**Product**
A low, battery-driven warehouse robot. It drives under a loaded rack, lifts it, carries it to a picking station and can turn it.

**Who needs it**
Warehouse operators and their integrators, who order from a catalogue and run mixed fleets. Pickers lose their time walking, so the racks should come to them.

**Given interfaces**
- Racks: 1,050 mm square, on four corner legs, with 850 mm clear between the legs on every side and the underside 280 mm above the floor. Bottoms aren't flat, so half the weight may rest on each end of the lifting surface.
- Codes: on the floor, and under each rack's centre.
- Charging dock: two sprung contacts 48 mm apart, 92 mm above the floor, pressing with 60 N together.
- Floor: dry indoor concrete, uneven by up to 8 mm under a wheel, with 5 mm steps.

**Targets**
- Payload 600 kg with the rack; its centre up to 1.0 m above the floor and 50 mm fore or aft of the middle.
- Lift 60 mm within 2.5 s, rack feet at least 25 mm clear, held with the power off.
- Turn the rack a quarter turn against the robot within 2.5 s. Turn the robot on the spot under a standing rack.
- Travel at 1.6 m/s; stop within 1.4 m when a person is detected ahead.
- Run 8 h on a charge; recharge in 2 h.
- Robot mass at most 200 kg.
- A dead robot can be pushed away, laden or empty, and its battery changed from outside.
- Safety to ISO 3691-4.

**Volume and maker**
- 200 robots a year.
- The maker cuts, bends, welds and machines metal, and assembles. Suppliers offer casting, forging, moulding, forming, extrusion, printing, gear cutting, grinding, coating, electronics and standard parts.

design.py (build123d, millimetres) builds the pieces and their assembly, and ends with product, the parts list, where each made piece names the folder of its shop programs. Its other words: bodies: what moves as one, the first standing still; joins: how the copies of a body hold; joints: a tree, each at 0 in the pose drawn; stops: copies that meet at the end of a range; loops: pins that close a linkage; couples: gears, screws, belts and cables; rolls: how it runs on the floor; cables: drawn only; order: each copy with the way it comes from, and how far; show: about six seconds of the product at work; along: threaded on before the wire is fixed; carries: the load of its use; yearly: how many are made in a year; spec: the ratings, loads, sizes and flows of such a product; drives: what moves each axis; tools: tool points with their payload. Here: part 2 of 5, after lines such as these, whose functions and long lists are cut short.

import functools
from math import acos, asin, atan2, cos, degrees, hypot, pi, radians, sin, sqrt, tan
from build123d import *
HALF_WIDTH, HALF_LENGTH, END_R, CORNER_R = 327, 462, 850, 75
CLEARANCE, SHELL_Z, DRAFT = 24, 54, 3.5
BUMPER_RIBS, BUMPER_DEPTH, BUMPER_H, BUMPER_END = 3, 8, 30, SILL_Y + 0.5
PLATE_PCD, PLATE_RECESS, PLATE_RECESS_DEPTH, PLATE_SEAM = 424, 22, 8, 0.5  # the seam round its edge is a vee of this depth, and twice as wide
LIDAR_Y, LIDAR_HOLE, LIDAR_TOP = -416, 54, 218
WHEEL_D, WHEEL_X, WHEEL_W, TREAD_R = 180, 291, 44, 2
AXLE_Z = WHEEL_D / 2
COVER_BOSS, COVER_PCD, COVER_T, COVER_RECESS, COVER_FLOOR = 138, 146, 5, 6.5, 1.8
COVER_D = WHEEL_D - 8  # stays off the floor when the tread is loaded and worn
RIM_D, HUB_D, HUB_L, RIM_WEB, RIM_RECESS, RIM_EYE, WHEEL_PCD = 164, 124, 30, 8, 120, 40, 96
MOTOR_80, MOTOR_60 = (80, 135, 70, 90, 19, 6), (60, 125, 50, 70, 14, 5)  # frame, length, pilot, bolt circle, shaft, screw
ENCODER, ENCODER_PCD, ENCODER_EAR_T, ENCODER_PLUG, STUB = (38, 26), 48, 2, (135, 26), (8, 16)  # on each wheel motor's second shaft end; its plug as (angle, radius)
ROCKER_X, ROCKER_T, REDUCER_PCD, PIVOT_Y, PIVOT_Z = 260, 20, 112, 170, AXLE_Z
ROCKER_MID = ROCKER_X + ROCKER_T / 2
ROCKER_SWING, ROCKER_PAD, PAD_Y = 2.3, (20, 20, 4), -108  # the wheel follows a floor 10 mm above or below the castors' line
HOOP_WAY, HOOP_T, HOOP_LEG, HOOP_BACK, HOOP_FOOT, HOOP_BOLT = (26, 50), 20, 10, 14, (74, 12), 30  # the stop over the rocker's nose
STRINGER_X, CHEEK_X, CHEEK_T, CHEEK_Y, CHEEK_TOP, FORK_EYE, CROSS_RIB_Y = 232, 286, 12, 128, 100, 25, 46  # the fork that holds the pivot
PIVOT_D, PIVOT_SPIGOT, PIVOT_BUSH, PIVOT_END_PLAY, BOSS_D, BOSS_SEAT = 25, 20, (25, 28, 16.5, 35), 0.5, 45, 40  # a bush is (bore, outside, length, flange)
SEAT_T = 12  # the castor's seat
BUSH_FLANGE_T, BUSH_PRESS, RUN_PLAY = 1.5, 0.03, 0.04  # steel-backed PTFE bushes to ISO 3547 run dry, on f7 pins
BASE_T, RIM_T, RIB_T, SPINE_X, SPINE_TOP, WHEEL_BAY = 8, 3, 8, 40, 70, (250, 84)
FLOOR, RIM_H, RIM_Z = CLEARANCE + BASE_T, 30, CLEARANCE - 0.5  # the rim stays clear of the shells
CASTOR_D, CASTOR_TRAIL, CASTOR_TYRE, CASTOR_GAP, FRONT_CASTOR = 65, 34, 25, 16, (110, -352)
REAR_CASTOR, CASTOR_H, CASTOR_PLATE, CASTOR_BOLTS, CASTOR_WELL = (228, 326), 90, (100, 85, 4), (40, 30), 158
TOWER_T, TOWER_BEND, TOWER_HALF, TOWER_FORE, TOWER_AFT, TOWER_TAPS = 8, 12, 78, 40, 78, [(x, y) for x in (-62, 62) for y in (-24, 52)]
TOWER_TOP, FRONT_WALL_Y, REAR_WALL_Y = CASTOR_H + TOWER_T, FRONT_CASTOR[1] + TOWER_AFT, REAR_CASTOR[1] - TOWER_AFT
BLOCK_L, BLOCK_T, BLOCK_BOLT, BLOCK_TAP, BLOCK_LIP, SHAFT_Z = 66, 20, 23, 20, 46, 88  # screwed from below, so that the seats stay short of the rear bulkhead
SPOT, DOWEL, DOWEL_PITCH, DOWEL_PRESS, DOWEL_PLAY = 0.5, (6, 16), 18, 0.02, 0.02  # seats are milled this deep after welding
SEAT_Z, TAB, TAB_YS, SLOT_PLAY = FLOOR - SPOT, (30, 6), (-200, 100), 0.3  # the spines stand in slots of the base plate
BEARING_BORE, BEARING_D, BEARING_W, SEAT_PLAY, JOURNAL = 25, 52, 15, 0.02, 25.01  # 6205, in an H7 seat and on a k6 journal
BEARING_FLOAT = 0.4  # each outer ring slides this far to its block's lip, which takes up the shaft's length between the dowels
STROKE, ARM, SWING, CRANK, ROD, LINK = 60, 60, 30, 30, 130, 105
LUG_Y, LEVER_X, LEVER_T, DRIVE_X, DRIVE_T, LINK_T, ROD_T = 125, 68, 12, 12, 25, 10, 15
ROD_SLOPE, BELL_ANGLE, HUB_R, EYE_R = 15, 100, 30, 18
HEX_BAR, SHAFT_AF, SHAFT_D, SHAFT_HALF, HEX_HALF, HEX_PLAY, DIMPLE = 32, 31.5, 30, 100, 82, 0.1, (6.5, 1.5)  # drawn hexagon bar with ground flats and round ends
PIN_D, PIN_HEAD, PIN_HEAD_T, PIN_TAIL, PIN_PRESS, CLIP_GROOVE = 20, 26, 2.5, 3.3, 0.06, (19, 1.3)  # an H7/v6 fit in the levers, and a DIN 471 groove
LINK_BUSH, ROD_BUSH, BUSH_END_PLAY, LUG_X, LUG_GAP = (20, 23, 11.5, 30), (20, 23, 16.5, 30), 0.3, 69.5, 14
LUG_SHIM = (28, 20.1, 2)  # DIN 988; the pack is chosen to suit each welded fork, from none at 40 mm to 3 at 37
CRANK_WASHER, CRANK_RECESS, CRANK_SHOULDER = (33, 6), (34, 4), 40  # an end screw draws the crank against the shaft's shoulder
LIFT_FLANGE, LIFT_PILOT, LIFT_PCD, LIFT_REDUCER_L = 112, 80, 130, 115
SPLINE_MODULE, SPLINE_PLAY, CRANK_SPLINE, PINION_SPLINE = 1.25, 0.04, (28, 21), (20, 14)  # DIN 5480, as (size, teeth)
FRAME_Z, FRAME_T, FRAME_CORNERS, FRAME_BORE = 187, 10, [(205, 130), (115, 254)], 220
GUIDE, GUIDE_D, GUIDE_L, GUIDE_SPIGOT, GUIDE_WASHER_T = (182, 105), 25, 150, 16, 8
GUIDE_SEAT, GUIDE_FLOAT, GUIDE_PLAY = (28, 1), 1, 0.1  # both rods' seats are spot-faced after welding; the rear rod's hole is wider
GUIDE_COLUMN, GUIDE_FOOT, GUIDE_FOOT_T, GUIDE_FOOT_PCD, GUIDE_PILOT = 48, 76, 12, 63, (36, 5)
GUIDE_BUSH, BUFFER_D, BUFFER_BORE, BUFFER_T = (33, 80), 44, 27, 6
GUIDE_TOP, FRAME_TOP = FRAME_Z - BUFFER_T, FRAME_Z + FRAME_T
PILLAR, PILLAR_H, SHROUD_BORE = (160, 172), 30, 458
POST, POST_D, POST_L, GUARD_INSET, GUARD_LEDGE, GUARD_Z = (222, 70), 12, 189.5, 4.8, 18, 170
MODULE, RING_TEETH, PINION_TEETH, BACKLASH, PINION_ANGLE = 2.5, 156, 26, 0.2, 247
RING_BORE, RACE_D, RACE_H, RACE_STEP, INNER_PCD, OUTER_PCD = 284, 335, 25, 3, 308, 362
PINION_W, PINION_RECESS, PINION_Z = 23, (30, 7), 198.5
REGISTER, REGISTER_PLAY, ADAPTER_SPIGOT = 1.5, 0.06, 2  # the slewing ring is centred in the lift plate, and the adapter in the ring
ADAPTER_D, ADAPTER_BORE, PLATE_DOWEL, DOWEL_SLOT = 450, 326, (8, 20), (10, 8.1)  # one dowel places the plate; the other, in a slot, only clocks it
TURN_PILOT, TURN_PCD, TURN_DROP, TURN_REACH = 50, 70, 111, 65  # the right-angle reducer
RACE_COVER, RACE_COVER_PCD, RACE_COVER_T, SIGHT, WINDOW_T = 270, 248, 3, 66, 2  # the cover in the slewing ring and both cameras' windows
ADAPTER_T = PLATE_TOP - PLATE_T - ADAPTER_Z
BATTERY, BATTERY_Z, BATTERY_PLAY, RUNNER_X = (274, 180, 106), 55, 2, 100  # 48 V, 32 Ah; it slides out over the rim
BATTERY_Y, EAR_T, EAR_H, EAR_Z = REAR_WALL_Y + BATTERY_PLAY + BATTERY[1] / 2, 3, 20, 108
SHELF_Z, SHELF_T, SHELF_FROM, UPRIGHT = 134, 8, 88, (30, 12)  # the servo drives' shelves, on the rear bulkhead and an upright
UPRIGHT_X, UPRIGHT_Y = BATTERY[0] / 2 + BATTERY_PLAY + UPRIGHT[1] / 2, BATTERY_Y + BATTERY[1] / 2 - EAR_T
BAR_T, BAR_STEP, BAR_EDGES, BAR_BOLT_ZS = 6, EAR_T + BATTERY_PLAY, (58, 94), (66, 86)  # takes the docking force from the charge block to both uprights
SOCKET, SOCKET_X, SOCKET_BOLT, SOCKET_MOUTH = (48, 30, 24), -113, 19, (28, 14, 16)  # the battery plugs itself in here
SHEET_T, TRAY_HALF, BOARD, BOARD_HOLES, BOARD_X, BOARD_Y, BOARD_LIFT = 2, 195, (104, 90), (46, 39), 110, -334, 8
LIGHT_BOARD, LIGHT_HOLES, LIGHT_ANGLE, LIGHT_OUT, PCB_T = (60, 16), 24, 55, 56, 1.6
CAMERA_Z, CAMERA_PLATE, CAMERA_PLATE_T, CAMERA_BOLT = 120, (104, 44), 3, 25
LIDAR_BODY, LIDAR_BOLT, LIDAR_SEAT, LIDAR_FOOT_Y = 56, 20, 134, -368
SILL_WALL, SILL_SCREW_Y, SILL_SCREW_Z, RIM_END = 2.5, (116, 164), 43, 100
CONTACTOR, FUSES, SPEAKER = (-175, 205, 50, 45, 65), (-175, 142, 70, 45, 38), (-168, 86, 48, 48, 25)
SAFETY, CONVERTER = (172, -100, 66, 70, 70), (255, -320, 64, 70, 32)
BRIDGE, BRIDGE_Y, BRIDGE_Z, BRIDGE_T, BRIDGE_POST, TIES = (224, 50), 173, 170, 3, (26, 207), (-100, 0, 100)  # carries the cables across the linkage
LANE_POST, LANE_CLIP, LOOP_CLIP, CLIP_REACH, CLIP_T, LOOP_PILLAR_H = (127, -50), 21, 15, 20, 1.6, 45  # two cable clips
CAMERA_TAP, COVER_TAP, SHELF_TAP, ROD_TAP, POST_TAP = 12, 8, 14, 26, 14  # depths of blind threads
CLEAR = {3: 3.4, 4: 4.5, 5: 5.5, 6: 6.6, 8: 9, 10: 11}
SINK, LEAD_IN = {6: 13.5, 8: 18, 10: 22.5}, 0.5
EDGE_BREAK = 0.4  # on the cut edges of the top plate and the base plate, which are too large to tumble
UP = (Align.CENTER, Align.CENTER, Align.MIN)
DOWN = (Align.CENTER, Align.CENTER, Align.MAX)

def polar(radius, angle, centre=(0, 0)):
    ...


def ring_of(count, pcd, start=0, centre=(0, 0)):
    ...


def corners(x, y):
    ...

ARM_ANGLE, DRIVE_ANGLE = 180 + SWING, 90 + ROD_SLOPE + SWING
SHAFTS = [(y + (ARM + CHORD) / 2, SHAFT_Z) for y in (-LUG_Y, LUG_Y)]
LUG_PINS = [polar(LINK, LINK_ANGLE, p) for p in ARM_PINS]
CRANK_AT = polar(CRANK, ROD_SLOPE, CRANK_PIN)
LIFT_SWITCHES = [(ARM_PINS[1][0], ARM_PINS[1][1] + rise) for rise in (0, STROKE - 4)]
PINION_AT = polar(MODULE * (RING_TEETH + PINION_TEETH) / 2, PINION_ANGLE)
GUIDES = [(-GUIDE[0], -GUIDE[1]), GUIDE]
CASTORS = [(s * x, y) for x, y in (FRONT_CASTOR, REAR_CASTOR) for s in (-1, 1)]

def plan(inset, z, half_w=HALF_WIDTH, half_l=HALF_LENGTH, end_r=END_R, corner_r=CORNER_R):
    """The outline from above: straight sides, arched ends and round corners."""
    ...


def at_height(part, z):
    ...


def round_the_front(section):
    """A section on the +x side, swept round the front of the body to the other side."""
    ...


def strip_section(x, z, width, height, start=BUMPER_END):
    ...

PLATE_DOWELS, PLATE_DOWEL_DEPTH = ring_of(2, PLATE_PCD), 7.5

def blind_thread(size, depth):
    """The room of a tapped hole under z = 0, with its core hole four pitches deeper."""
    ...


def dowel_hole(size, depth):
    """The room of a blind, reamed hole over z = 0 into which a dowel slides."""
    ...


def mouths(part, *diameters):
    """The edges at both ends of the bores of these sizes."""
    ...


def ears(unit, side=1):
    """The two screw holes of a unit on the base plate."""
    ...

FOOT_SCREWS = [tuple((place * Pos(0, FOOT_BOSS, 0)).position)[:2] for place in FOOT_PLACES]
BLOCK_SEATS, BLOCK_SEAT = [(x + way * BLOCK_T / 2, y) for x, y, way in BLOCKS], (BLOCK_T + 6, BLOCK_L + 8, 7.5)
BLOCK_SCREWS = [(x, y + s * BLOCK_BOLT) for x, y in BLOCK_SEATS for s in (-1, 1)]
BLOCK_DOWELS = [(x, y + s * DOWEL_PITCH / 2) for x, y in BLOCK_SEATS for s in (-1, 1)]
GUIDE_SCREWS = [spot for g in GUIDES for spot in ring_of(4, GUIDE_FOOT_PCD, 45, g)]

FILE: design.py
TAB_SLOTS = [(side * (SPINE_X + RIB_T / 2), y) for side in (-1, 1) for y in TAB_YS]
UNIT_SCREWS = [spot for unit in (CONTACTOR, FUSES, SPEAKER, SAFETY, CONVERTER) for spot in ears(unit)] + ears(CONVERTER, -1)
HOOP_SCREWS = [(side * ROCKER_MID + s * HOOP_BOLT, PAD_Y) for side in (-1, 1) for s in (-1, 1)]
BASE_TAPS = {6: GUIDE_SCREWS + HOOP_SCREWS, 4: UNIT_SCREWS}
CABLE_POSTS = [(side * BRIDGE_POST[0], BRIDGE_POST[1]) for side in (-1, 1)] + [LANE_POST]
BASE_HOLES = {CLEAR[8]: BLOCK_SCREWS, CLEAR[6]: FOOT_SCREWS, CLEAR[5]: corners(*POST) + CABLE_POSTS}  # wide holes let the shells be set


def base_blank():
    """The base plate's outline with the bays and wells of the wheels."""
    with BuildSketch() as s:
        add(plan(RIM_T, 0))
        with Locations([(side * (WHEEL_BAY[0] + 50), 0) for side in (-1, 1)]):
            RectangleRounded(100, 2 * WHEEL_BAY[1], 8, mode=Mode.SUBTRACT)
        with Locations(CASTORS):
            Circle(CASTOR_WELL / 2, mode=Mode.SUBTRACT)
        RectangleRounded(SIGHT, SIGHT, 8, mode=Mode.SUBTRACT)  # the floor camera's view
    return s.sketch.face()


def base_cutouts():
    """The slots for the spines' tabs, and the speaker's holes."""
    with BuildSketch() as s:
        with Locations(TAB_SLOTS):
            Rectangle(RIB_T + SLOT_PLAY, TAB[0] + SLOT_PLAY)
        with Locations([SPEAKER[:2], *ring_of(4, 32, 45, SPEAKER[:2])]):
            Circle(4)
    return s.sketch


def make_base_plate():
    with BuildPart() as p:
        extrude(base_blank(), BASE_T, dir=(0, 0, 1))
        chamfer(at_height(p.part, 0) + at_height(p.part, BASE_T), EDGE_BREAK)
        with BuildSketch():
            add(base_cutouts())
            with Locations(GUIDES):
                Circle(GUIDE_PILOT[0] / 2)
            with Locations(BLOCK_DOWELS):
                Circle((DOWEL[0] - DOWEL_PRESS) / 2)
            for size, spots in BASE_TAPS.items():
                with Locations(spots):
                    Circle(size / 2)
        extrude(amount=BASE_T, mode=Mode.SUBTRACT)
        chamfer(p.edges(Select.LAST).group_by(Axis.Z)[0], EDGE_BREAK)  # these lie open underneath
        with BuildSketch():
            for size, spots in BASE_HOLES.items():
                with Locations(spots):
                    Circle(size / 2)
        extrude(amount=BASE_T, mode=Mode.SUBTRACT)
        with BuildSketch(Plane.XY.offset(BASE_T)):
            with Locations(BLOCK_SEATS):
                RectangleRounded(*BLOCK_SEAT)
            with Locations(GUIDES):
                Circle(GUIDE_FOOT / 2 + 1)
        extrude(amount=-SPOT, mode=Mode.SUBTRACT)
    return p.part


LEAD_Y, LEAD_Z, LEAD_HOLE = BUMPER_END + 20, CLEARANCE + BUMPER_H / 2, 8  # for the ribbon switch's lead


def make_chassis_rim():
    with BuildPart() as p:
        add(round_the_front(strip_section(HALF_WIDTH - RIM_T, RIM_Z, RIM_T, RIM_H, RIM_END)))
        with Locations((HALF_WIDTH, -LEAD_Y, LEAD_Z)):
            Cylinder(LEAD_HOLE / 2, 20, rotation=(0, 90, 0), mode=Mode.SUBTRACT)
        with Locations([(side * HALF_WIDTH, -y, SILL_SCREW_Z) for side in (-1, 1) for y in SILL_SCREW_Y]):
            Cylinder(CLEAR[3] / 2, 20, rotation=(0, 90, 0), mode=Mode.SUBTRACT)
    return p.part


WALL_WAY, WALL_WAY_Z, SPINE_WAY, SPINE_WAY_AT, TRAY_WAY, TRAY_WAY_Y = (34, 46, 12), 64, (24, 16, 7), (80, 51), (44, 56, 10), FRONT_WALL_Y - 36  # cable ways, as (width, height, radius)


def bulkhead(half, height=TOWER_TOP - FLOOR, cable_way=False):
    """A cross wall."""
    with BuildPart() as p:
        with BuildSketch():
            Rectangle(2 * half, height, align=(Align.CENTER, Align.MIN))
            if cable_way:
                with Locations((0, WALL_WAY_Z - FLOOR)):
                    RectangleRounded(*WALL_WAY, mode=Mode.SUBTRACT)
        extrude(amount=RIB_T)
    return p.part


def make_front_bulkhead():
    return bulkhead(FRONT_CASTOR[0] + TOWER_HALF + TOWER_T, cable_way=True)


WALL_HALF, ROCKER_WAY, ROCKER_WAY_Z, WALL_WINDOW, WALL_WINDOW_AT = CHEEK_X + 2 * CHEEK_T, ROCKER_T + 8, 55, (100, 50, 12), (172, 82)
SHELF_BOLTS, SOCKET_BOLTS = (175, 235, CHEEK_X + CHEEK_T), [SOCKET_X + s * SOCKET_BOLT for s in (-1, 1)]
WALL_TAPS = [side * x for side in (-1, 1) for x in SHELF_BOLTS] + SOCKET_BOLTS


def make_rear_bulkhead():
    """Carries both shelves and the battery's socket; the rockers' tails swing in its two notches."""
    with BuildPart() as p:
        with BuildSketch() as s:
            Rectangle(2 * WALL_HALF, SHELF_Z - FLOOR, align=(Align.CENTER, Align.MIN))
            with Locations((0, TOWER_TOP - FLOOR)):
                RectangleRounded(2 * SHELF_FROM, SHELF_Z, 10, align=(Align.CENTER, Align.MIN), mode=Mode.SUBTRACT)
            with Locations([(side * ROCKER_MID, ROCKER_WAY_Z - FLOOR) for side in (-1, 1)]):
                RectangleRounded(ROCKER_WAY, SHELF_Z, 4, align=(Align.CENTER, Align.MIN), mode=Mode.SUBTRACT)
            with Locations([(side * WALL_WINDOW_AT[0], WALL_WINDOW_AT[1] - FLOOR) for side in (-1, 1)]):
                RectangleRounded(*WALL_WINDOW, mode=Mode.SUBTRACT)
        extrude(amount=RIB_T)
        with Locations(*[Plane((x, SHELF_Z - FLOOR, RIB_T / 2), z_dir=(0, 1, 0)) for x in WALL_TAPS]):
            add(blind_thread(4, SHELF_TAP), mode=Mode.SUBTRACT)
    return p.part


RIB_WAY, RIB_WAY_AT = (44, 36, 12), (-10, 60)


def make_cross_rib():
    """Straddles the spines, and ties both stringers to them."""
    half = STRINGER_X + CHEEK_T
    with BuildPart() as p:
        with BuildSketch():
            Rectangle(2 * half, CHEEK_TOP - FLOOR, align=(Align.CENTER, Align.MIN))
            with Locations([(side * (SPINE_X + RIB_T / 2), 0) for side in (-1, 1)]):
                Rectangle(RIB_T + SLOT_PLAY, 2 * (SPINE_TOP - FLOOR), mode=Mode.SUBTRACT)
            with Locations((RIB_WAY_AT[0], RIB_WAY_AT[1] - FLOOR)):
                RectangleRounded(*RIB_WAY, mode=Mode.SUBTRACT)
        extrude(amount=RIB_T)
    return p.part


def fork_plate(front, bore):
    """One side of a rocker's fork in (y, z), with notches for the driver of the sills' screws."""
    rear, top = REAR_WALL_Y - RIB_T, PIVOT_Z + FORK_EYE
    with BuildPart() as p:
        with BuildSketch() as s:
            Polygon((front, FLOOR), (rear, FLOOR), (rear, SPINE_TOP), (PIVOT_Y + 20, top), (PIVOT_Y - 18, top), (PIVOT_Y - 32, CHEEK_TOP), (front, CHEEK_TOP), align=None)
            with Locations([(y, FLOOR) for y in SILL_SCREW_Y if y > front]):
                SlotCenterToCenter(2 * (SILL_SCREW_Z - FLOOR), 14, 90, mode=Mode.SUBTRACT)
            with Locations((PIVOT_Y, PIVOT_Z)):
                Circle(bore / 2, mode=Mode.SUBTRACT)
        extrude(amount=CHEEK_T)
        chamfer(mouths(p.part, bore), LEAD_IN)
    return p.part


def make_stringer():
    return fork_plate(CROSS_RIB_Y + RIB_T, PIVOT_SPIGOT)


def make_pivot_cheek():
    """Has the larger bore, so that drill, reamer and pin all come from outside."""
    return fork_plate(CHEEK_Y, PIVOT_D)


def make_battery_runner():
    return bulkhead((UPRIGHT_Y - REAR_WALL_Y) / 2, BATTERY_Z - FLOOR)


UPRIGHT_BOLTS = (-8, -22)
UPRIGHT_TAPS = [(0, EAR_Z), *[(BAR_STEP, z) for z in BAR_BOLT_ZS]]


def make_upright():
    """Stands beside the battery in (y, z), from its rear edge: the battery's ear is screwed to that edge, the charge bar to the step under it, and a shelf to its top."""
    width, thickness = UPRIGHT
    with BuildPart() as p:
        with BuildSketch():
            with Locations((0, FLOOR)):
                Rectangle(width, SHELF_Z - FLOOR, align=(Align.MAX, Align.MIN))
                Rectangle(BAR_STEP, BAR_EDGES[1] - FLOOR, align=Align.MIN)
        extrude(amount=thickness)
        with Locations(*[Plane((y, SHELF_Z, thickness / 2), z_dir=(0, 1, 0)) for y in UPRIGHT_BOLTS], *[Plane((y, z, thickness / 2), z_dir=(1, 0, 0)) for y, z in UPRIGHT_TAPS]):
            add(blind_thread(6, SHELF_TAP), mode=Mode.SUBTRACT)
    return p.part


SWITCH_HOLE = 8.4
BUTTRESS_Y, BUTTRESS_R = SHAFTS[0][0] - 36, 25  # the rod's thrust twists the reducer's seat, so its flank runs out in a wide radius


def spine(drive_side):
    """A lengthwise rib in (y, z), with a post for the cameras; on the drive side it also carries the lift reducer and the lift's switches."""
    front, rear = FRONT_WALL_Y + RIB_T, REAR_WALL_Y - RIB_T
    rise = lambda y0, y1, top: [(y1 + 8, SPINE_TOP), (y1, top), (y0, top), (y0 - 8, SPINE_TOP)]
    top = rise(-CAMERA_PLATE[1] / 2, CAMERA_PLATE[1] / 2, CAMERA_Z)
    if drive_side:
        (y, z), high, edge = LIFT_SWITCHES[1], round(CRANK_AT[1] + LIFT_FLANGE / 2 + 3), round(CRANK_AT[0] + LIFT_FLANGE / 2 + 3)
        top = rise(y - 14, y + 14, z + 14) + top + [(BUTTRESS_Y, SPINE_TOP), (edge, high), (front, high)]
    else:
        top += [(front, SPINE_TOP)]
    with BuildPart() as p:
        with BuildSketch() as s:
            Polygon((front, FLOOR), (rear, FLOOR), (rear, SPINE_TOP), *top, align=None)
            fillet(s.vertices().filter_by(lambda v: front + 1 < v.X < rear - 1 and abs(v.X - BUTTRESS_Y) > 1), 5)
            if drive_side:
                fillet(s.vertices().sort_by_distance((BUTTRESS_Y, SPINE_TOP))[0], BUTTRESS_R)
            with Locations([(y, FLOOR) for y in TAB_YS]):
                Rectangle(*TAB, align=(Align.CENTER, Align.MAX))
            with Locations(SHAFTS):
                Circle(HEX_BAR / 2 + 7, mode=Mode.SUBTRACT)
            if drive_side:
                with Locations(CRANK_AT):
                    Circle(LIFT_PILOT / 2 + 0.2, mode=Mode.SUBTRACT)
                with Locations(ring_of(4, LIFT_PCD, 45, CRANK_AT)):
                    Circle(CLEAR[8] / 2, mode=Mode.SUBTRACT)
                with Locations(LIFT_SWITCHES):
                    Circle(SWITCH_HOLE / 2, mode=Mode.SUBTRACT)
            else:
                with Locations(SPINE_WAY_AT):
                    RectangleRounded(*SPINE_WAY, mode=Mode.SUBTRACT)
        extrude(amount=RIB_T)
        with Locations(Plane((0, CAMERA_Z, RIB_T / 2), z_dir=(0, 1, 0))):
            add(blind_thread(4, CAMERA_TAP), mode=Mode.SUBTRACT)
    return p.part


def make_drive_spine():
    return spine(True)


def make_plain_spine():
    return spine(False)


def folded(line, thickness, width, radius=None):
    """A strip bent square along its middle line (x, z); its inner radius is one thickness, unless given."""
    with BuildPart() as p:
        with BuildSketch(Plane.XZ):
            with BuildLine():
                FilletPolyline(*line, radius=(radius or thickness) + thickness / 2)
                offset(amount=thickness / 2, side=Side.BOTH, kind=Kind.INTERSECTION)
            make_face()
            for (a, b) in ((line[0], line[1]), (line[-1], line[-2])):
                way = (Vector(a) - Vector(b)).normalized()
                with Locations(Vector(a) + way * thickness):
                    Rectangle(2 * thickness, 2 * thickness, mode=Mode.SUBTRACT)
        extrude(amount=width / 2, both=True)
    return p.part


TOWER_LINE = [(s * (TOWER_HALF + TOWER_T / 2), z) for s, z in ((-1, FLOOR), (-1, CASTOR_H + TOWER_T / 2), (1, CASTOR_H + TOWER_T / 2), (1, FLOOR))]
TOWER_W, TOWER_SHIFT = TOWER_FORE + TOWER_AFT, (TOWER_AFT - TOWER_FORE) / 2


def make_castor_tower():
    with BuildPart() as p:
        with Locations((0, TOWER_SHIFT, 0)):
            add(folded(TOWER_LINE, TOWER_T, TOWER_W, TOWER_BEND))
        with Locations([(x, y, TOWER_TOP) for x, y in corners(*CASTOR_BOLTS)]):
            Hole(4, TOWER_T)
        with Locations([(x, y, TOWER_TOP) for x, y in TOWER_TAPS]):
            Hole(2, TOWER_T)
    return p.part


BLOCK_DOWEL_DEPTH = 11


def block_outline(stock=0):
    with BuildSketch() as s:
        Rectangle(BLOCK_L, SHAFT_Z - SEAT_Z + stock, align=(Align.CENTER, Align.MAX))
        Circle(BLOCK_L / 2)
    return s.sketch.face()


def make_bearing_block():
    with BuildPart() as p:
        extrude(block_outline(), BLOCK_T, dir=(0, 0, 1))
        Cylinder((BEARING_D + SEAT_PLAY) / 2, BEARING_W + BEARING_FLOAT, align=UP, mode=Mode.SUBTRACT)
        Cylinder(BLOCK_LIP / 2, BLOCK_T, align=UP, mode=Mode.SUBTRACT)
        Cone(BEARING_D / 2 + 0.3, BEARING_D / 2 - 0.1, 0.4, align=UP, mode=Mode.SUBTRACT)
        with Locations(*[Plane((side * BLOCK_BOLT, SEAT_Z - SHAFT_Z, BLOCK_T / 2), z_dir=(0, -1, 0)) for side in (-1, 1)]):
            add(blind_thread(8, BLOCK_TAP), mode=Mode.SUBTRACT)
        with Locations(*[Plane((side * DOWEL_PITCH / 2, SEAT_Z - SHAFT_Z, BLOCK_T / 2), z_dir=(0, 1, 0)) for side in (-1, 1)]):
            add(dowel_hole(DOWEL[0], BLOCK_DOWEL_DEPTH), mode=Mode.SUBTRACT)
    return p.part


def turned(outline):
    """A round piece from its half section (radius, z)."""
    with BuildPart() as p:
        with BuildSketch(Plane.XZ):
            Polygon(*outline, align=None)
        revolve(axis=Axis.Z)
    return p.part


def tube(outer, bore, length, edge=0):
    with BuildPart() as p:
        with BuildSketch():
            Circle(outer / 2)
            Circle(bore / 2, mode=Mode.SUBTRACT)
        extrude(amount=length)
        if edge:
            chamfer(p.edges().filter_by(GeomType.CIRCLE), edge)
    return p.part


# Drive units and their suspension
# Laden, a rocker puts 1300 N on its drive wheel and as much on its castor; at friction 0.6 the two treads pass on 1.5 kN, and the rated torque asks 800 N.
# With 600 kg centred 1 m above the floor the front castors stay down to 2.2 m/s2, and to 1.7 with the load 50 mm aft; the robot starts at 1.05 and stops at 1.3.

PIVOT_AT, AXLE_AT, SEAT_TOP, SEAT_YS = (PIVOT_Y, PIVOT_Z), (0, AXLE_Z), CASTOR_H + SEAT_T, (REAR_CASTOR[1] - 50, REAR_CASTOR[1] + 46)


PAD_ZS = (FLOOR, FLOOR + HOOP_WAY[1] - ROCKER_PAD[2])


def sole(z, angle):
    """The two corners of the rocker's nose that lie on a pad's face at z when it has swung by angle."""
    ends = [(PAD_Y + way * ROCKER_PAD[1] / 2 - PIVOT_Y, z - PIVOT_Z) for way in (-1, 1)]
    return [polar(hypot(a, b), degrees(atan2(b, a)) - angle, PIVOT_AT) for a, b in ends]


def make_rocker():
    """A beam in (y, z): a nose between two pads, the boss for motor and reducer, the pivot, and the tail over the castor's seat."""
    chin, brow, low, high = sole(PAD_ZS[0] + ROCKER_PAD[2], ROCKER_SWING), sole(PAD_ZS[1], -ROCKER_SWING), AXLE_Z - 60, AXLE_Z + 60
    under = [*chin, (-78, 45), (-38, low), (38, low), (84, 44), (PIVOT_Y + 20, 54), (252, 72), (SEAT_YS[0], 72), (SEAT_YS[0], SEAT_TOP), (SEAT_YS[1], SEAT_TOP)]
    over = [(SEAT_YS[1], SEAT_TOP + 10), (290, 121), (PIVOT_Y + 20, 126), (112, 126), (38, high), (-38, high), (-84, 68), *reversed(brow)]
    with BuildPart() as p:
        with BuildSketch() as s:
            Polygon(*under, *over, align=None)
            fillet(s.vertices().filter_by(lambda v: -90 < v.X < 140), 14)
            with Locations(AXLE_AT):
                Circle(MOTOR_80[2] / 2, mode=Mode.SUBTRACT)
            with Locations(ring_of(6, REDUCER_PCD, 0, AXLE_AT)):
                Circle(CLEAR[8] / 2, mode=Mode.SUBTRACT)
            with Locations(ring_of(4, MOTOR_80[3], 45, AXLE_AT)):
                Circle(3, mode=Mode.SUBTRACT)
            with Locations(PIVOT_AT):
                Circle((BOSS_SEAT + SLOT_PLAY) / 2, mode=Mode.SUBTRACT)
            with Locations((PIVOT_Y - 64, 86)):
                SlotOverall(56, 36, mode=Mode.SUBTRACT)
        extrude(amount=ROCKER_T)
        chamfer(mouths(p.part, MOTOR_80[2]), LEAD_IN)
    return p.part


BOSS_X = STRINGER_X + CHEEK_T + PIVOT_END_PLAY + BUSH_FLANGE_T
BOSS_L, BOSS_NECK = CHEEK_X - PIVOT_END_PLAY - BUSH_FLANGE_T - BOSS_X, ROCKER_X - BOSS_X


def make_pivot_boss():
    """Is welded into the rocker, and then bored parallel to the wheel's axle."""
    with BuildPart() as p:
        Cylinder(BOSS_D / 2, BOSS_NECK, align=UP)
        Cylinder(BOSS_SEAT / 2, BOSS_L, align=UP)
        Cylinder(PIVOT_BUSH[1] / 2, BOSS_L, align=UP, mode=Mode.SUBTRACT)
        chamfer(mouths(p.part, PIVOT_BUSH[1]), LEAD_IN)
    return p.part


SEAT_TAPS = [(REAR_CASTOR[0] + x, REAR_CASTOR[1] + y) for x, y in corners(*CASTOR_BOLTS)]


def make_castor_seat():
    """Is welded under the rocker's tail."""
    inner, outer, (fore, aft) = REAR_CASTOR[0] - 56, ROCKER_X + ROCKER_T + 8, SEAT_YS
    with BuildPart() as p:
        with BuildSketch() as s:
            with Locations((inner, fore)):
                Rectangle(outer - inner, aft - fore, align=Align.MIN)
            fillet(s.vertices(), 4)
            with Locations(SEAT_TAPS):
                Circle(4, mode=Mode.SUBTRACT)
        extrude(amount=SEAT_T)
    return p.part


PIVOT_L, PIVOT_TAP = CHEEK_X - STRINGER_X, 21


def make_pivot_pin():
    """Goes in from outside; a screw draws its shoulder, at z = 0, against the stringer."""
    with BuildPart() as p:
        Cylinder((PIVOT_D - RUN_PLAY) / 2, PIVOT_L, align=DOWN)
        Cylinder((PIVOT_SPIGOT - RUN_PLAY) / 2, CHEEK_T - 0.5, align=UP)
        chamfer(p.edges().filter_by(GeomType.CIRCLE).filter_by(lambda e: abs(e.center().Z) > 1 or e.radius > PIVOT_SPIGOT / 2), LEAD_IN)
        fillet(mouths(p.part, PIVOT_SPIGOT).sort_by(Axis.Z)[0], LEAD_IN)
        with Locations((0, 0, CHEEK_T - 0.5)):
            add(blind_thread(10, PIVOT_TAP), mode=Mode.SUBTRACT)
    return p.part


def make_rocker_pad():
    with BuildPart() as p:
        Box(*ROCKER_PAD, align=UP)
    return p.part


def make_rocker_stop():
    """A hoop over the rocker's nose, standing on y = 0; the upper pad hangs under its back."""
    (width, height), (length, foot) = HOOP_WAY, HOOP_FOOT
    with BuildPart() as p:
        with BuildSketch() as s:
            Rectangle(width + 2 * HOOP_LEG, height + HOOP_BACK, align=(Align.CENTER, Align.MIN))
            fillet(s.vertices().group_by(Axis.Y)[-1], HOOP_LEG)
            Rectangle(length, foot, align=(Align.CENTER, Align.MIN))
            RectangleRounded(width, 2 * height, 2.5, mode=Mode.SUBTRACT)
        extrude(amount=HOOP_T)
        with Locations(*[Plane((side * HOOP_BOLT, 0, HOOP_T / 2), z_dir=(0, 1, 0)) for side in (-1, 1)]):
            Cylinder(CLEAR[6] / 2, foot, align=UP, mode=Mode.SUBTRACT)
    return p.part


def make_buffer():
    return tube(BUFFER_D, BUFFER_BORE, BUFFER_T)


HUB_SEAT = HUB_D + 0.1


def make_wheel_rim():
    with BuildPart() as p:
        Cylinder(RIM_D / 2, WHEEL_W, align=UP)
        Cylinder(HUB_SEAT / 2, HUB_L, align=UP, mode=Mode.SUBTRACT)
        Cone(HUB_SEAT / 2 + 1, HUB_SEAT / 2, 1, align=UP, mode=Mode.SUBTRACT)
        with Locations((0, 0, WHEEL_W)):
            CounterBoreHole(RIM_EYE / 2, RIM_RECESS / 2, WHEEL_W - HUB_L - RIM_WEB)
        with Locations([(x, y, WHEEL_W) for x, y in ring_of(6, WHEEL_PCD)]):
            Hole(CLEAR[8] / 2)
        with Locations([(x, y, WHEEL_W) for x, y in ring_of(12, COVER_PCD, 15)]):
            add(blind_thread(3, COVER_TAP), mode=Mode.SUBTRACT)
    return p.part


def make_tread():
    with BuildPart() as p:
        add(tube(WHEEL_D, RIM_D, WHEEL_W))
        fillet(p.edges().filter_by(GeomType.CIRCLE).group_by(SortBy.RADIUS)[-1], TREAD_R)
    return p.part


def make_wheel_cover():
    with BuildPart() as p:
        Cylinder(COVER_D / 2, COVER_T - 1, align=UP)
        chamfer(p.edges().sort_by(Axis.Z)[-1], 1.5)
        Cylinder(COVER_BOSS / 2, COVER_T, align=UP)
        with Locations([(x, y, COVER_T - 1) for x, y in ring_of(12, COVER_PCD, 15)]):
            CounterBoreHole(CLEAR[3] / 2, COVER_RECESS / 2, COVER_T - 1 - COVER_FLOOR)
    return p.part


# Lift
# 600 kg and the lifted 48 kg put 6.4 kN into the rod, 380 Nm into the front shaft and, with friction, 225 Nm into the crank.


def lever(eyes, thickness):
    """A hub with tapered arms; eyes lists (length, angle)."""
    with BuildPart() as p:
        with BuildSketch() as s:
            Circle(HUB_R)
            for length, angle in eyes:
                eye, flare = polar(length, angle), degrees(acos((HUB_R - EYE_R) / length))
                Polygon(polar(HUB_R, angle - flare), polar(EYE_R, angle - flare, eye), polar(EYE_R, angle + flare, eye), polar(HUB_R, angle + flare), (0, 0), align=None)
                with Locations(eye):
                    Circle(EYE_R)
            if len(eyes) > 1:
                fillet(s.vertices().sort_by_distance(polar(1.3 * HUB_R, (eyes[0][1] + eyes[1][1]) / 2))[0], 10)
            with Locations([polar(*eye) for eye in eyes]):
                Circle(PIN_D / 2, mode=Mode.SUBTRACT)
        extrude(amount=thickness)
        chamfer(mouths(p.part, PIN_D), LEAD_IN)
    return p.part


BELL_EYES = [(ARM, 0), (ARM, -BELL_ANGLE)]
FLAT_ANGLE = DRIVE_ANGLE + 180  # the shafts' dimpled flat lies behind the drive lever, where the rod bends them least
BELL_FLAT, DRIVE_FLAT = FLAT_ANGLE - ARM_ANGLE, FLAT_ANGLE - DRIVE_ANGLE


def hexagon_bore(flat):
    return ring_of(6, (SHAFT_AF + HEX_PLAY) / cos(radians(30)), flat + 30)


def shaft_lever(eyes, thickness, flat):
    """A lever that is broached for the hexagon shaft, with a set screw over the flat at this angle."""
    with BuildPart() as p:
        add(lever(eyes, thickness))
        with BuildSketch():
            Polygon(*hexagon_bore(flat), align=None)
        extrude(amount=thickness, mode=Mode.SUBTRACT)
        with Locations(Plane((0, 0, thickness / 2), z_dir=(*polar(1, flat), 0))):
            Cylinder(3, HUB_R, align=UP, mode=Mode.SUBTRACT)
    return p.part


def make_bell_crank():
    return shaft_lever(BELL_EYES, LEVER_T, BELL_FLAT)


def make_drive_lever():
    return shaft_lever([(ARM, 0)], DRIVE_T, DRIVE_FLAT)


def spline(size, shaft=False):
    """The corners of a DIN 5480 spline in a hub or on a shaft, with one of the shaft's teeth on +x. Its flanks are straight"""
    d, teeth = size
    mean, tip = (d - 1.1 * SPLINE_MODULE) / 2, d / 2 - 0.1 * SPLINE_MODULE * shaft
    half = lambda r: degrees((pi * mean / teeth / 2 + (mean - r) * tan(radians(30)) - SPLINE_PLAY / 2 * shaft) / r)
    root = tip - SPLINE_MODULE
    return [polar(r, 360 * k / teeth + side * half(r)) for k in range(teeth) for r, side in ((root, -1), (tip, -1), (tip, 1), (root, 1))]


def splined(size, z0, z1, shaft=False):
    with BuildPart() as p:
        with BuildSketch(Plane.XY.offset(z0)):
            Polygon(*spline(size, shaft), align=None)
        extrude(amount=z1 - z0)
    return p.part

def spline_pilot(size):
    return size[0] - 2 * SPLINE_MODULE - 0.5


def spline_mouth(size):
    """The lead-in at z = 0 of a splined hub."""
    return turned([(0, 0), (size[0] / 2 + LEAD_IN, 0), (0, size[0] / 2 + LEAD_IN)])


def make_crank():
    with BuildPart() as p:
        add(lever([(CRANK, 180)], DRIVE_T))
        add(splined(CRANK_SPLINE, 0, DRIVE_T), mode=Mode.SUBTRACT)
        with Locations(Pos(0, 0, DRIVE_T) * Rot(180, 0, 0)):
            add(spline_mouth(CRANK_SPLINE), mode=Mode.SUBTRACT)
        Cylinder(CRANK_RECESS[0] / 2, CRANK_RECESS[1], align=UP, mode=Mode.SUBTRACT)
    return p.part


def make_crank_washer():
    with BuildPart() as p:
        Cylinder(CRANK_WASHER[0] / 2, CRANK_WASHER[1], align=UP)
        with Locations((0, 0, CRANK_WASHER[1])):
            CounterSinkHole(CLEAR[10] / 2, SINK[10] / 2, CRANK_WASHER[1], 90)
    return p.part


def link(length, thickness=LINK_T):
    with BuildPart() as p:
        with BuildSketch() as s:
            Rectangle(length, 22, align=(Align.MIN, Align.CENTER))
            with Locations((0, 0), (length, 0)):
                Circle(EYE_R)
            fillet(s.vertices().filter_by(lambda v: abs(v.Y) > 1), 15)
            with Locations((0, 0), (length, 0)):
                Circle(LINK_BUSH[1] / 2, mode=Mode.SUBTRACT)
        extrude(amount=thickness)
        chamfer(mouths(p.part, LINK_BUSH[1]), LEAD_IN)
    return p.part


def make_rod():
    return link(ROD, ROD_T)


def make_lift_link():
    return link(LINK)


def make_tie_link():
    return link(2 * LUG_Y)


SHAFT_END = SHAFT_HALF + BEARING_W + 1
DIMPLES = [-LEVER_X - LEVER_T / 2, LEVER_X + LEVER_T / 2, DRIVE_X + DRIVE_T / 2]


def make_cross_shaft():
    """Its flat toward +y has a dimple for each lever's set screw."""
    with BuildPart() as p:
        Cylinder(JOURNAL / 2, 2 * SHAFT_END)
        chamfer(p.edges().filter_by(GeomType.CIRCLE), 1)
        Cylinder(SHAFT_D / 2, 2 * SHAFT_HALF)
        with BuildSketch():
            RegularPolygon(SHAFT_AF / 2, 6, major_radius=False)
        extrude(amount=HEX_HALF, both=True)
        with Locations(*[Plane((0, SHAFT_AF / 2, z), z_dir=(0, 1, 0)) for z in DIMPLES]):
            Cylinder(DIMPLE[0] / 2, DIMPLE[1], align=DOWN, mode=Mode.SUBTRACT)
    return p.part


BUSH_OUT, PIN_FILLET, RUNNING_D = PIN_HEAD_T + BUSH_END_PLAY, 0.5, PIN_D - RUN_PLAY
LINK_OUT = BUSH_OUT + BUSH_FLANGE_T  # from the lever's face to its link
LINK_PIN, ROD_PIN = (LEVER_T + PIN_TAIL, LINK_OUT + LINK_T + BUSH_END_PLAY), (DRIVE_T - 0.5, LINK_OUT + ROD_T + BUSH_END_PLAY)  # (length of the shank, place of the groove)
LUG_FORK = 2 * LEVER_T + LUG_GAP
LUG_GRIP = LUG_SHIM[2] + LUG_FORK + BUSH_END_PLAY


def collar_pin(shank, groove):
    """Is pressed into its lever on the bench, up to the collar at z = 0; the link slides on from the other end."""
    with BuildPart() as p:
        Cylinder((PIN_D + PIN_PRESS) / 2, shank, align=DOWN)
        Cylinder(PIN_HEAD / 2, PIN_HEAD_T, align=UP)
        Cylinder(RUNNING_D / 2, groove + PIN_TAIL, align=UP)
        chamfer([p.edges().sort_by(Axis.Z)[k] for k in (0, -1)], 0.5)
        fillet(mouths(p.part, PIN_D).filter_by(lambda e: -0.1 < e.center().Z < PIN_HEAD_T + 0.1), PIN_FILLET)
        with Locations((0, 0, groove)):
            add(tube(PIN_HEAD, *CLIP_GROOVE), mode=Mode.SUBTRACT)
    return p.part


def make_link_pin():
    return collar_pin(*LINK_PIN)


def make_rod_pin():
    return collar_pin(*ROD_PIN)


def make_lug_pin():
    """Slides by hand through two lugs and the link between them; its head lies under z = 0, with a relief that lets the shims lie flat."""
    with BuildPart() as p:
        Cylinder(PIN_HEAD / 2, PIN_HEAD_T, align=DOWN)
        Cylinder(RUNNING_D / 2, LUG_GRIP + PIN_TAIL, align=UP)
        chamfer([p.edges().sort_by(Axis.Z)[k] for k in (0, -1)], 0.5)
        with Locations((0, 0, 0), (0, 0, LUG_GRIP)):
            add(tube(PIN_HEAD, *CLIP_GROOVE), mode=Mode.SUBTRACT)
    return p.part


ZERO_AT, TARGET_D = polar(PLATE_PCD / 2, 105), 8  # the plate's screws and dowels end short, out of the zero switch's reach
FRAME_TAPS = {8: ring_of(8, INNER_PCD, 22.5), 5: corners(*PILLAR), 4: ring_of(4, RACE_COVER_PCD)}
TURN_SCREWS = ring_of(4, TURN_PCD, 45, PINION_AT)
GUIDE_HOLES = list(zip(GUIDES, (GUIDE_SPIGOT, GUIDE_SPIGOT + GUIDE_FLOAT)))


def make_lift_plate():
    (x0, y0), (x1, y1) = FRAME_CORNERS
    half = [(x0, y0), (x1, y1), (-x1, y1), (-x0, y0)]
    with BuildPart() as p:
        with BuildSketch() as s:
            Polygon(*half, *[(-x, -y) for x, y in half], align=None)
            fillet(s.vertices(), 20)
            Circle(FRAME_BORE / 2, mode=Mode.SUBTRACT)
            with Locations(PINION_AT):
                Circle(TURN_PILOT / 2, mode=Mode.SUBTRACT)
            for spot, size in GUIDE_HOLES:
                with Locations(spot):
                    Circle(size / 2, mode=Mode.SUBTRACT)
            for size, spots in (*FRAME_TAPS.items(), (SWITCH_HOLE, [ZERO_AT])):
                with Locations(spots):
                    Circle(size / 2, mode=Mode.SUBTRACT)
        extrude(amount=FRAME_T)
        with Locations(GUIDES):
            Cylinder(GUIDE_SEAT[0] / 2, GUIDE_SEAT[1], align=UP, mode=Mode.SUBTRACT)
        with Locations((0, 0, FRAME_T)):
            Cylinder((RACE_D + REGISTER_PLAY) / 2, REGISTER, align=DOWN, mode=Mode.SUBTRACT)
        with Locations([(x, y, FRAME_T) for x, y in TURN_SCREWS]):
            CounterSinkHole(CLEAR[6] / 2, SINK[6] / 2, FRAME_T, 90)
    return p.part


def make_lift_lug():
    height = FRAME_Z - LUG_PINS[0][1]
    with BuildPart() as p:
        with BuildSketch():
            Rectangle(2 * EYE_R, height, align=(Align.CENTER, Align.MIN))
            Circle(EYE_R)
            Circle(PIN_D / 2, mode=Mode.SUBTRACT)
        extrude(amount=LEVER_T)
        chamfer(mouths(p.part, PIN_D), LEAD_IN)
    return p.part


GUIDE_H, GUIDE_CLEAR = GUIDE_TOP - SEAT_Z, GUIDE_D + 3


def make_guide_tower():
    with BuildPart() as p:
        Cylinder((GUIDE_PILOT[0] - RUN_PLAY) / 2, GUIDE_PILOT[1], align=DOWN)
        chamfer(p.edges().sort_by(Axis.Z)[0], LEAD_IN)
        Cylinder(GUIDE_FOOT / 2, GUIDE_FOOT_T, align=UP)
        Cylinder(GUIDE_COLUMN / 2, GUIDE_H, align=UP)
        with Locations((0, 0, GUIDE_H)):
            CounterBoreHole(GUIDE_CLEAR / 2, GUIDE_BUSH[0] / 2, GUIDE_BUSH[1])
            Cone(GUIDE_BUSH[0] / 2, GUIDE_BUSH[0] / 2 + LEAD_IN, LEAD_IN, align=DOWN, mode=Mode.SUBTRACT)
        with Locations([(x, y, GUIDE_FOOT_T) for x, y in ring_of(4, GUIDE_FOOT_PCD, 45)]):
            Cylinder(CLEAR[6] / 2, GUIDE_FOOT_T, align=DOWN, mode=Mode.SUBTRACT)
    return p.part


SPIGOT_L = FRAME_T - GUIDE_SEAT[1] - 0.5


def make_guide_rod():
    """A screw draws its shoulder square against the spot face. The front rod's spigot locates it; the rear rod is tightened once it has found its bush."""
    with BuildPart() as p:
        Cylinder(GUIDE_D / 2, GUIDE_L, align=DOWN)
        chamfer(p.edges().sort_by(Axis.Z)[0], 1)
        Cylinder((GUIDE_SPIGOT - RUN_PLAY / 2) / 2, SPIGOT_L, align=UP)
        chamfer(p.edges().sort_by(Axis.Z)[-1], LEAD_IN)
        with Locations((0, 0, SPIGOT_L)):
            add(blind_thread(10, ROD_TAP), mode=Mode.SUBTRACT)
    return p.part


def tapped_post(length):
    with BuildPart() as p:
        Cylinder(POST_D / 2, length, align=UP)
        with Locations(Rot(180, 0, 0), Pos(0, 0, length)):
            add(blind_thread(5, POST_TAP), mode=Mode.SUBTRACT)
    return p.part


def make_guard_post():
    return tapped_post(POST_L)


def make_cable_post():
    return tapped_post(BRIDGE_Z - FLOOR)


# Turntable


def gear(teeth, phase=0):
    """Involute teeth of 20 degrees, with one tooth on the angle phase."""
    pitch = MODULE * teeth / 2
    base, root, tip = pitch * cos(radians(20)), pitch - 1.25 * MODULE, pitch + MODULE
    roll = lambda r: degrees(tan(acos(base / r)) - acos(base / r))
    half = lambda r: degrees((pi * MODULE / 2 - BACKLASH) / 2 / pitch) + roll(pitch) - roll(max(r, base))
    start, edges = max(base, root + 0.3 * MODULE), []
    foot = half(start) + degrees(0.2 * MODULE / root)
    for k in range(teeth):
        at = phase + 360 * k / teeth
        for side in (-1, 1):
            flank = [polar(r, at + side * half(r)) for r in (start, (start + tip) / 2, tip)]
            edges += [Edge.make_three_point_arc(*flank), Edge.make_line(polar(root, at + side * foot), flank[0])]
        edges += [Edge.make_line(polar(tip, at - half(tip)), polar(tip, at + half(tip))), Edge.make_line(polar(root, at + foot), polar(root, at + 360 / teeth - foot))]
    return Face(Wire(edges))


def make_pinion():
    with BuildPart() as p:
        extrude(gear(PINION_TEETH), PINION_W, dir=(0, 0, 1))
        with Locations((0, 0, PINION_W)):
            Cylinder(PINION_RECESS[0] / 2, PINION_RECESS[1], align=DOWN, mode=Mode.SUBTRACT)
        add(splined(PINION_SPLINE, 0, PINION_W), mode=Mode.SUBTRACT)
        add(spline_mouth(PINION_SPLINE), mode=Mode.SUBTRACT)
    return p.part


SPIGOT_D = RACE_D + 0.2 - REGISTER_PLAY  # in the outer ring's bore


def make_adapter_ring():
    with BuildPart() as p:
        add(tube(ADAPTER_D, ADAPTER_BORE, ADAPTER_T))
        with Locations((0, 0, -ADAPTER_SPIGOT)):
            add(tube(SPIGOT_D, ADAPTER_BORE, ADAPTER_SPIGOT))
        with Locations([(x, y, ADAPTER_T) for x, y in ring_of(12, OUTER_PCD, 15)]):
            CounterSinkHole(CLEAR[8] / 2, SINK[8] / 2, ADAPTER_T, 90)
        with Locations([(x, y, ADAPTER_T) for x, y in ring_of(6, PLATE_PCD, 30)]):
            Hole(5)
        with Locations([(x, y, ADAPTER_T) for x, y in (ZERO_AT, *PLATE_DOWELS)]):
            Hole((TARGET_D - DOWEL_PRESS) / 2)
        chamfer(mouths(p.part, TARGET_D), LEAD_IN)
    return p.part


def make_race_cover():
    with BuildPart() as p:
        with BuildSketch():
            Circle(RACE_COVER / 2)
            RectangleRounded(SIGHT, SIGHT, 8, mode=Mode.SUBTRACT)
        extrude(amount=RACE_COVER_T)
        with Locations([(x, y, RACE_COVER_T) for x, y in FRAME_TAPS[4]]):
            Hole(CLEAR[4] / 2)
    return p.part


def make_camera_window():
    with BuildPart() as p:
        with BuildSketch():
            RectangleRounded(SIGHT + 10, SIGHT + 10, 10)
        extrude(amount=WINDOW_T)
    return p.part


# Trays, brackets and boards

TRAY_Y = (FRONT_CASTOR[1] - TOWER_FORE, FRONT_WALL_Y)
TRAY_TOP = TOWER_TOP + SHEET_T
TRAY_SCREWS = [(side * FRONT_CASTOR[0] + x, FRONT_CASTOR[1] + y) for side in (-1, 1) for x, y in TOWER_TAPS]
TRAY_RELIEFS, RELIEF_D = [(side * FRONT_CASTOR[0] + x, FRONT_CASTOR[1] + y) for side in (-1, 1) for x, y in corners(*CASTOR_BOLTS)], 10  # over the tips of the castors' screws
BOARD_POSTS = [(BOARD_X + x, BOARD_Y + y) for x, y in corners(*BOARD_HOLES)]
LIDAR_NUTS = [(side * 14, LIDAR_FOOT_Y) for side in (-1, 1)]
ANTENNAS = [(side * (TRAY_HALF + 20), FRONT_WALL_Y - 20) for side in (-1, 1)]


def make_front_tray():
    with BuildPart() as p:
        with BuildSketch():
            with Locations((0, sum(TRAY_Y) / 2)):
                RectangleRounded(2 * TRAY_HALF + 70, TRAY_Y[1] - TRAY_Y[0], 8)
            with Locations((0, TRAY_WAY_Y)):
                RectangleRounded(*TRAY_WAY, mode=Mode.SUBTRACT)
            for d, spots in ((CLEAR[4], TRAY_SCREWS), (RELIEF_D, TRAY_RELIEFS), (4.2, BOARD_POSTS), (5.4, LIDAR_NUTS), (CLEAR[6], ANTENNAS)):
                with Locations(spots):
                    Circle(d / 2, mode=Mode.SUBTRACT)
        extrude(amount=SHEET_T)
    return p.part


SHELF_SCREWS = {4: [(x, REAR_WALL_Y - RIB_T / 2) for x in SHELF_BOLTS], 6: [(UPRIGHT_X, UPRIGHT_Y + y) for y in UPRIGHT_BOLTS]}
SHELF_TAPS = {4: [(REAR_CASTOR[0] - x, REAR_CASTOR[1] - y) for x, y in TOWER_TAPS]}


def make_drive_plate():
    """A shelf over a rear castor: it passes a servo drive's heat to the chassis."""
    inner, fore = UPRIGHT_X - UPRIGHT[1] / 2, REAR_WALL_Y - RIB_T
    with BuildPart() as p:
        with BuildSketch() as s:
            Polygon((inner, fore), (WALL_HALF, fore), (WALL_HALF, 346), (298, 364), (176, 364), (160, 392), (inner + 16, UPRIGHT_Y), (inner, UPRIGHT_Y), align=None)
            fillet(s.vertices(), 3)
            for size, spots in (*SHELF_TAPS.items(), *[(CLEAR[d], spots) for d, spots in SHELF_SCREWS.items()]):
                with Locations(spots):
                    Circle(size / 2, mode=Mode.SUBTRACT)
        extrude(amount=SHELF_T)
    return p.part


LIDAR_LINE = [(-LIDAR_BODY / 2, LIDAR_SEAT - SHEET_T / 2), (LIDAR_BODY / 2 + 5, LIDAR_SEAT - SHEET_T / 2), (LIDAR_BODY / 2 + 5, TRAY_TOP + SHEET_T / 2), (LIDAR_FOOT_Y - LIDAR_Y + 10, TRAY_TOP + SHEET_T / 2)]
LIDAR_FEET = [(y - LIDAR_Y, x) for x, y in LIDAR_NUTS]


def make_lidar_bracket():
    with BuildPart() as p:
        add(folded(LIDAR_LINE, SHEET_T, LIDAR_BODY))
        with Locations([(x, y, LIDAR_SEAT) for x, y in corners(LIDAR_BOLT, LIDAR_BOLT)]):
            Hole(CLEAR[3] / 2, SHEET_T)
        with Locations([(x, y, TRAY_TOP + SHEET_T) for x, y in LIDAR_FEET]):
            Hole(CLEAR[5] / 2, SHEET_T)
    return p.part


def make_cable_bridge():
    with BuildPart() as p:
        with BuildSketch() as s:
            with Locations((0, BRIDGE_Y)):
                Rectangle(*BRIDGE)
            with Locations(CABLE_POSTS[:2]):
                Rectangle(20, 20)
            fillet(s.vertices(), 4)
            with Locations(CABLE_POSTS[:2]):
                Circle(CLEAR[5] / 2, mode=Mode.SUBTRACT)
        extrude(amount=BRIDGE_T)
    return p.part


CAMERA_SCREWS = [(side * (SPINE_X + RIB_T / 2), 0) for side in (-1, 1)]
CAMERA_BOLTS = [(side * CAMERA_BOLT, 0) for side in (-1, 1)]


def make_camera_plate():
    with BuildPart() as p:
        with BuildSketch():
            RectangleRounded(*CAMERA_PLATE, 4)
            with Locations(CAMERA_SCREWS + CAMERA_BOLTS):
                Circle(CLEAR[4] / 2, mode=Mode.SUBTRACT)
        extrude(amount=CAMERA_PLATE_T)
    return p.part


def bare_board(size, holes):
    with BuildPart() as p:
        with BuildSketch():
            Rectangle(*size)
            with Locations(holes):
                Circle(1.6, mode=Mode.SUBTRACT)
        extrude(amount=PCB_T)
    return p.part


def make_control_board():
    return bare_board(BOARD, corners(*BOARD_HOLES))


def make_light_board():
    return bare_board(LIGHT_BOARD, [(-LIGHT_HOLES, 0), (LIGHT_HOLES, 0)])


# Bought units, modelled from outside


def motor_plugs(size):
    """The middles of a motor's power plug and its encoder plug."""
    frame, length = size[:2]
    return [(-10, frame / 2 - 4, -0.73 * length), (10, frame / 2 - 4, -0.92 * length)]


def motor_case(size):
    """A servo motor to IEC flange sizes, with brake and encoder at its back and its two plugs toward +y."""
    frame, length, pilot, pcd, shaft, screw = size
    with BuildPart() as p:
        with BuildSketch():
            RectangleRounded(frame, frame, 5)
            with Locations(ring_of(4, pcd, 45)):
                Circle(CLEAR[screw] / 2, mode=Mode.SUBTRACT)
        extrude(amount=-8)
        for start, end, waist in ((8, 0.6 * length, 0), (0.6 * length, 0.62 * length, 4), (0.62 * length, 0.84 * length, 0), (0.84 * length, length, 6)):
            with BuildSketch(Plane.XY.offset(-start)):
                Rectangle(frame - waist, frame - waist)
                with Locations(ring_of(4, pcd + 22, 45)):
                    RectangleRounded(28, 28, 6, mode=Mode.SUBTRACT)
            extrude(amount=start - end)
        Cylinder(pilot / 2 - 0.02, 3, align=UP)
        with Locations(motor_plugs(size)):
            Box(16, 28, 16)
        with Locations((0, 0, 3)):
            Cylinder(shaft / 2 + 0.03, length - 10, align=DOWN, mode=Mode.SUBTRACT)
        with Locations((0, 0, -18)):
            Cylinder(0.28 * frame + 0.5, 0.4 * length + 1, align=DOWN, mode=Mode.SUBTRACT)
    return p.part


def motor_rotor(size):
    frame, length, _, _, shaft, _ = size
    with BuildPart() as p:
        with Locations((0, 0, 30)):
            Cylinder(shaft / 2, length + 16, align=DOWN)
        chamfer(p.edges().sort_by(Axis.Z)[-1], 0.5)
        with Locations((0, 0, -18.5)):
            Cylinder(0.28 * frame, 0.4 * length, align=DOWN)
        with Locations((shaft / 2 - 1, 0, 10)):
            Box(5, shaft, 20, align=(Align.MIN, Align.CENTER, Align.MIN), mode=Mode.SUBTRACT)
    return p.part


ENCODER_SCREWS, ENCODER_TAP = ring_of(2, ENCODER_PCD), 8


def stub_section():
    """The wheel motor's second shaft end, with its flat."""
    with BuildSketch() as s:
        Circle(STUB[0] / 2)
        with Locations((STUB[0] / 2 - 1, 0)):
            Rectangle(2, STUB[0], align=(Align.MIN, Align.CENTER), mode=Mode.SUBTRACT)
    return s.sketch.face()


def make_wheel_motor():
    with BuildPart() as p:
        add(motor_case(MOTOR_80))
        with Locations((0, 0, -MOTOR_80[1])):
            Cylinder(STUB[0] / 2 + 0.5, 20, align=UP, mode=Mode.SUBTRACT)
            with Locations(ENCODER_SCREWS):
                Cylinder(1.5, ENCODER_TAP, align=UP, mode=Mode.SUBTRACT)
    return p.part


def make_wheel_rotor():
    with BuildPart() as p:
        add(motor_rotor(MOTOR_80))
        with Locations((0, 0, -MOTOR_80[1])):
            Cylinder(STUB[0] / 2, 20, align=UP)
        extrude(Pos(0, 0, -MOTOR_80[1]) * stub_section(), STUB[1], dir=(0, 0, -1))
    return p.part


def make_safety_encoder():
    """Hangs under z = 0, the motor's back, on two spring ears."""
    (size, length), (angle, reach) = ENCODER, ENCODER_PLUG
    with BuildPart() as p:
        with BuildSketch():
            SlotCenterToCenter(ENCODER_PCD, 10)
            with Locations(ENCODER_SCREWS):
                Circle(CLEAR[3] / 2, mode=Mode.SUBTRACT)
        extrude(amount=-ENCODER_EAR_T)
        Cylinder(size / 2, length, align=DOWN)
        chamfer(p.edges().sort_by(Axis.Z)[0], 1)
        with Locations(Plane((0, 0, -length / 2), z_dir=(*polar(1, angle), 0))):
            Cylinder(5, reach, align=UP)
        add(turned([(0, 0), (7.05, 0), (7.05, -9.9), (14.1, -9.9), (14.1, -20.1), (0, -20.1)]), mode=Mode.SUBTRACT)
    return p.part


def make_safety_encoder_hub():
    with BuildPart() as p:
        add(turned([(0, -1), (7, -1), (7, -10), (14, -10), (14, -20), (0, -20)]))
        extrude(stub_section(), STUB[1] + 1, dir=(0, 0, -1), mode=Mode.SUBTRACT)
    return p.part


def reducer_input(size, length):
    """The sun shaft with its clamp hub, placed from the motor's face."""
    shaft = size[4]
    with BuildPart() as p:
        with BuildSketch(Plane.XY.offset(10)):
            Circle(shaft / 2 + 7)
        extrude(amount=length - 10)
        with BuildSketch(Plane.XY.offset(10)):
            Circle(shaft / 2)
            with Locations((shaft / 2 - 1, 0)):
                Rectangle(5, shaft, align=(Align.MIN, Align.CENTER), mode=Mode.SUBTRACT)
        extrude(amount=21, mode=Mode.SUBTRACT)
    return p.part


def make_wheel_reducer_carrier():
    with BuildPart() as p:
        add(turned([(16.55, -10.1), (10, -10.1), (10, -14), (MOTOR_80[2] / 2 - 0.02, -14), (MOTOR_80[2] / 2 - 0.02, 0), (65, 0), (65, 10), (35, 10), (35, 20), (42, 20), (42, 30), (16.55, 30)]))
        with Locations([(x, y, 10) for x, y in ring_of(6, REDUCER_PCD)]):
            Hole(4)
    return p.part


def make_wheel_reducer_hub():
    with BuildPart() as p:
        add(turned([(35.05, 0), (HUB_D / 2, 0), (HUB_D / 2, HUB_L - 1), (HUB_D / 2 - 1, HUB_L), (0, HUB_L), (0, 19.1), (42.1, 19.1), (42.1, 8.9), (35.05, 8.9)]))
        with Locations([(x, y, HUB_L) for x, y in ring_of(6, WHEEL_PCD)]):
            Hole(4, 10)
    return p.part


LIFT_SHAFT_IN, LIFT_SHOULDER = 40, SPINE_X + RIB_T - DRIVE_X - DRIVE_T
LIFT_TIP, LIFT_TAP = LIFT_SHOULDER + DRIVE_T - CRANK_RECESS[1] - 0.5, 28
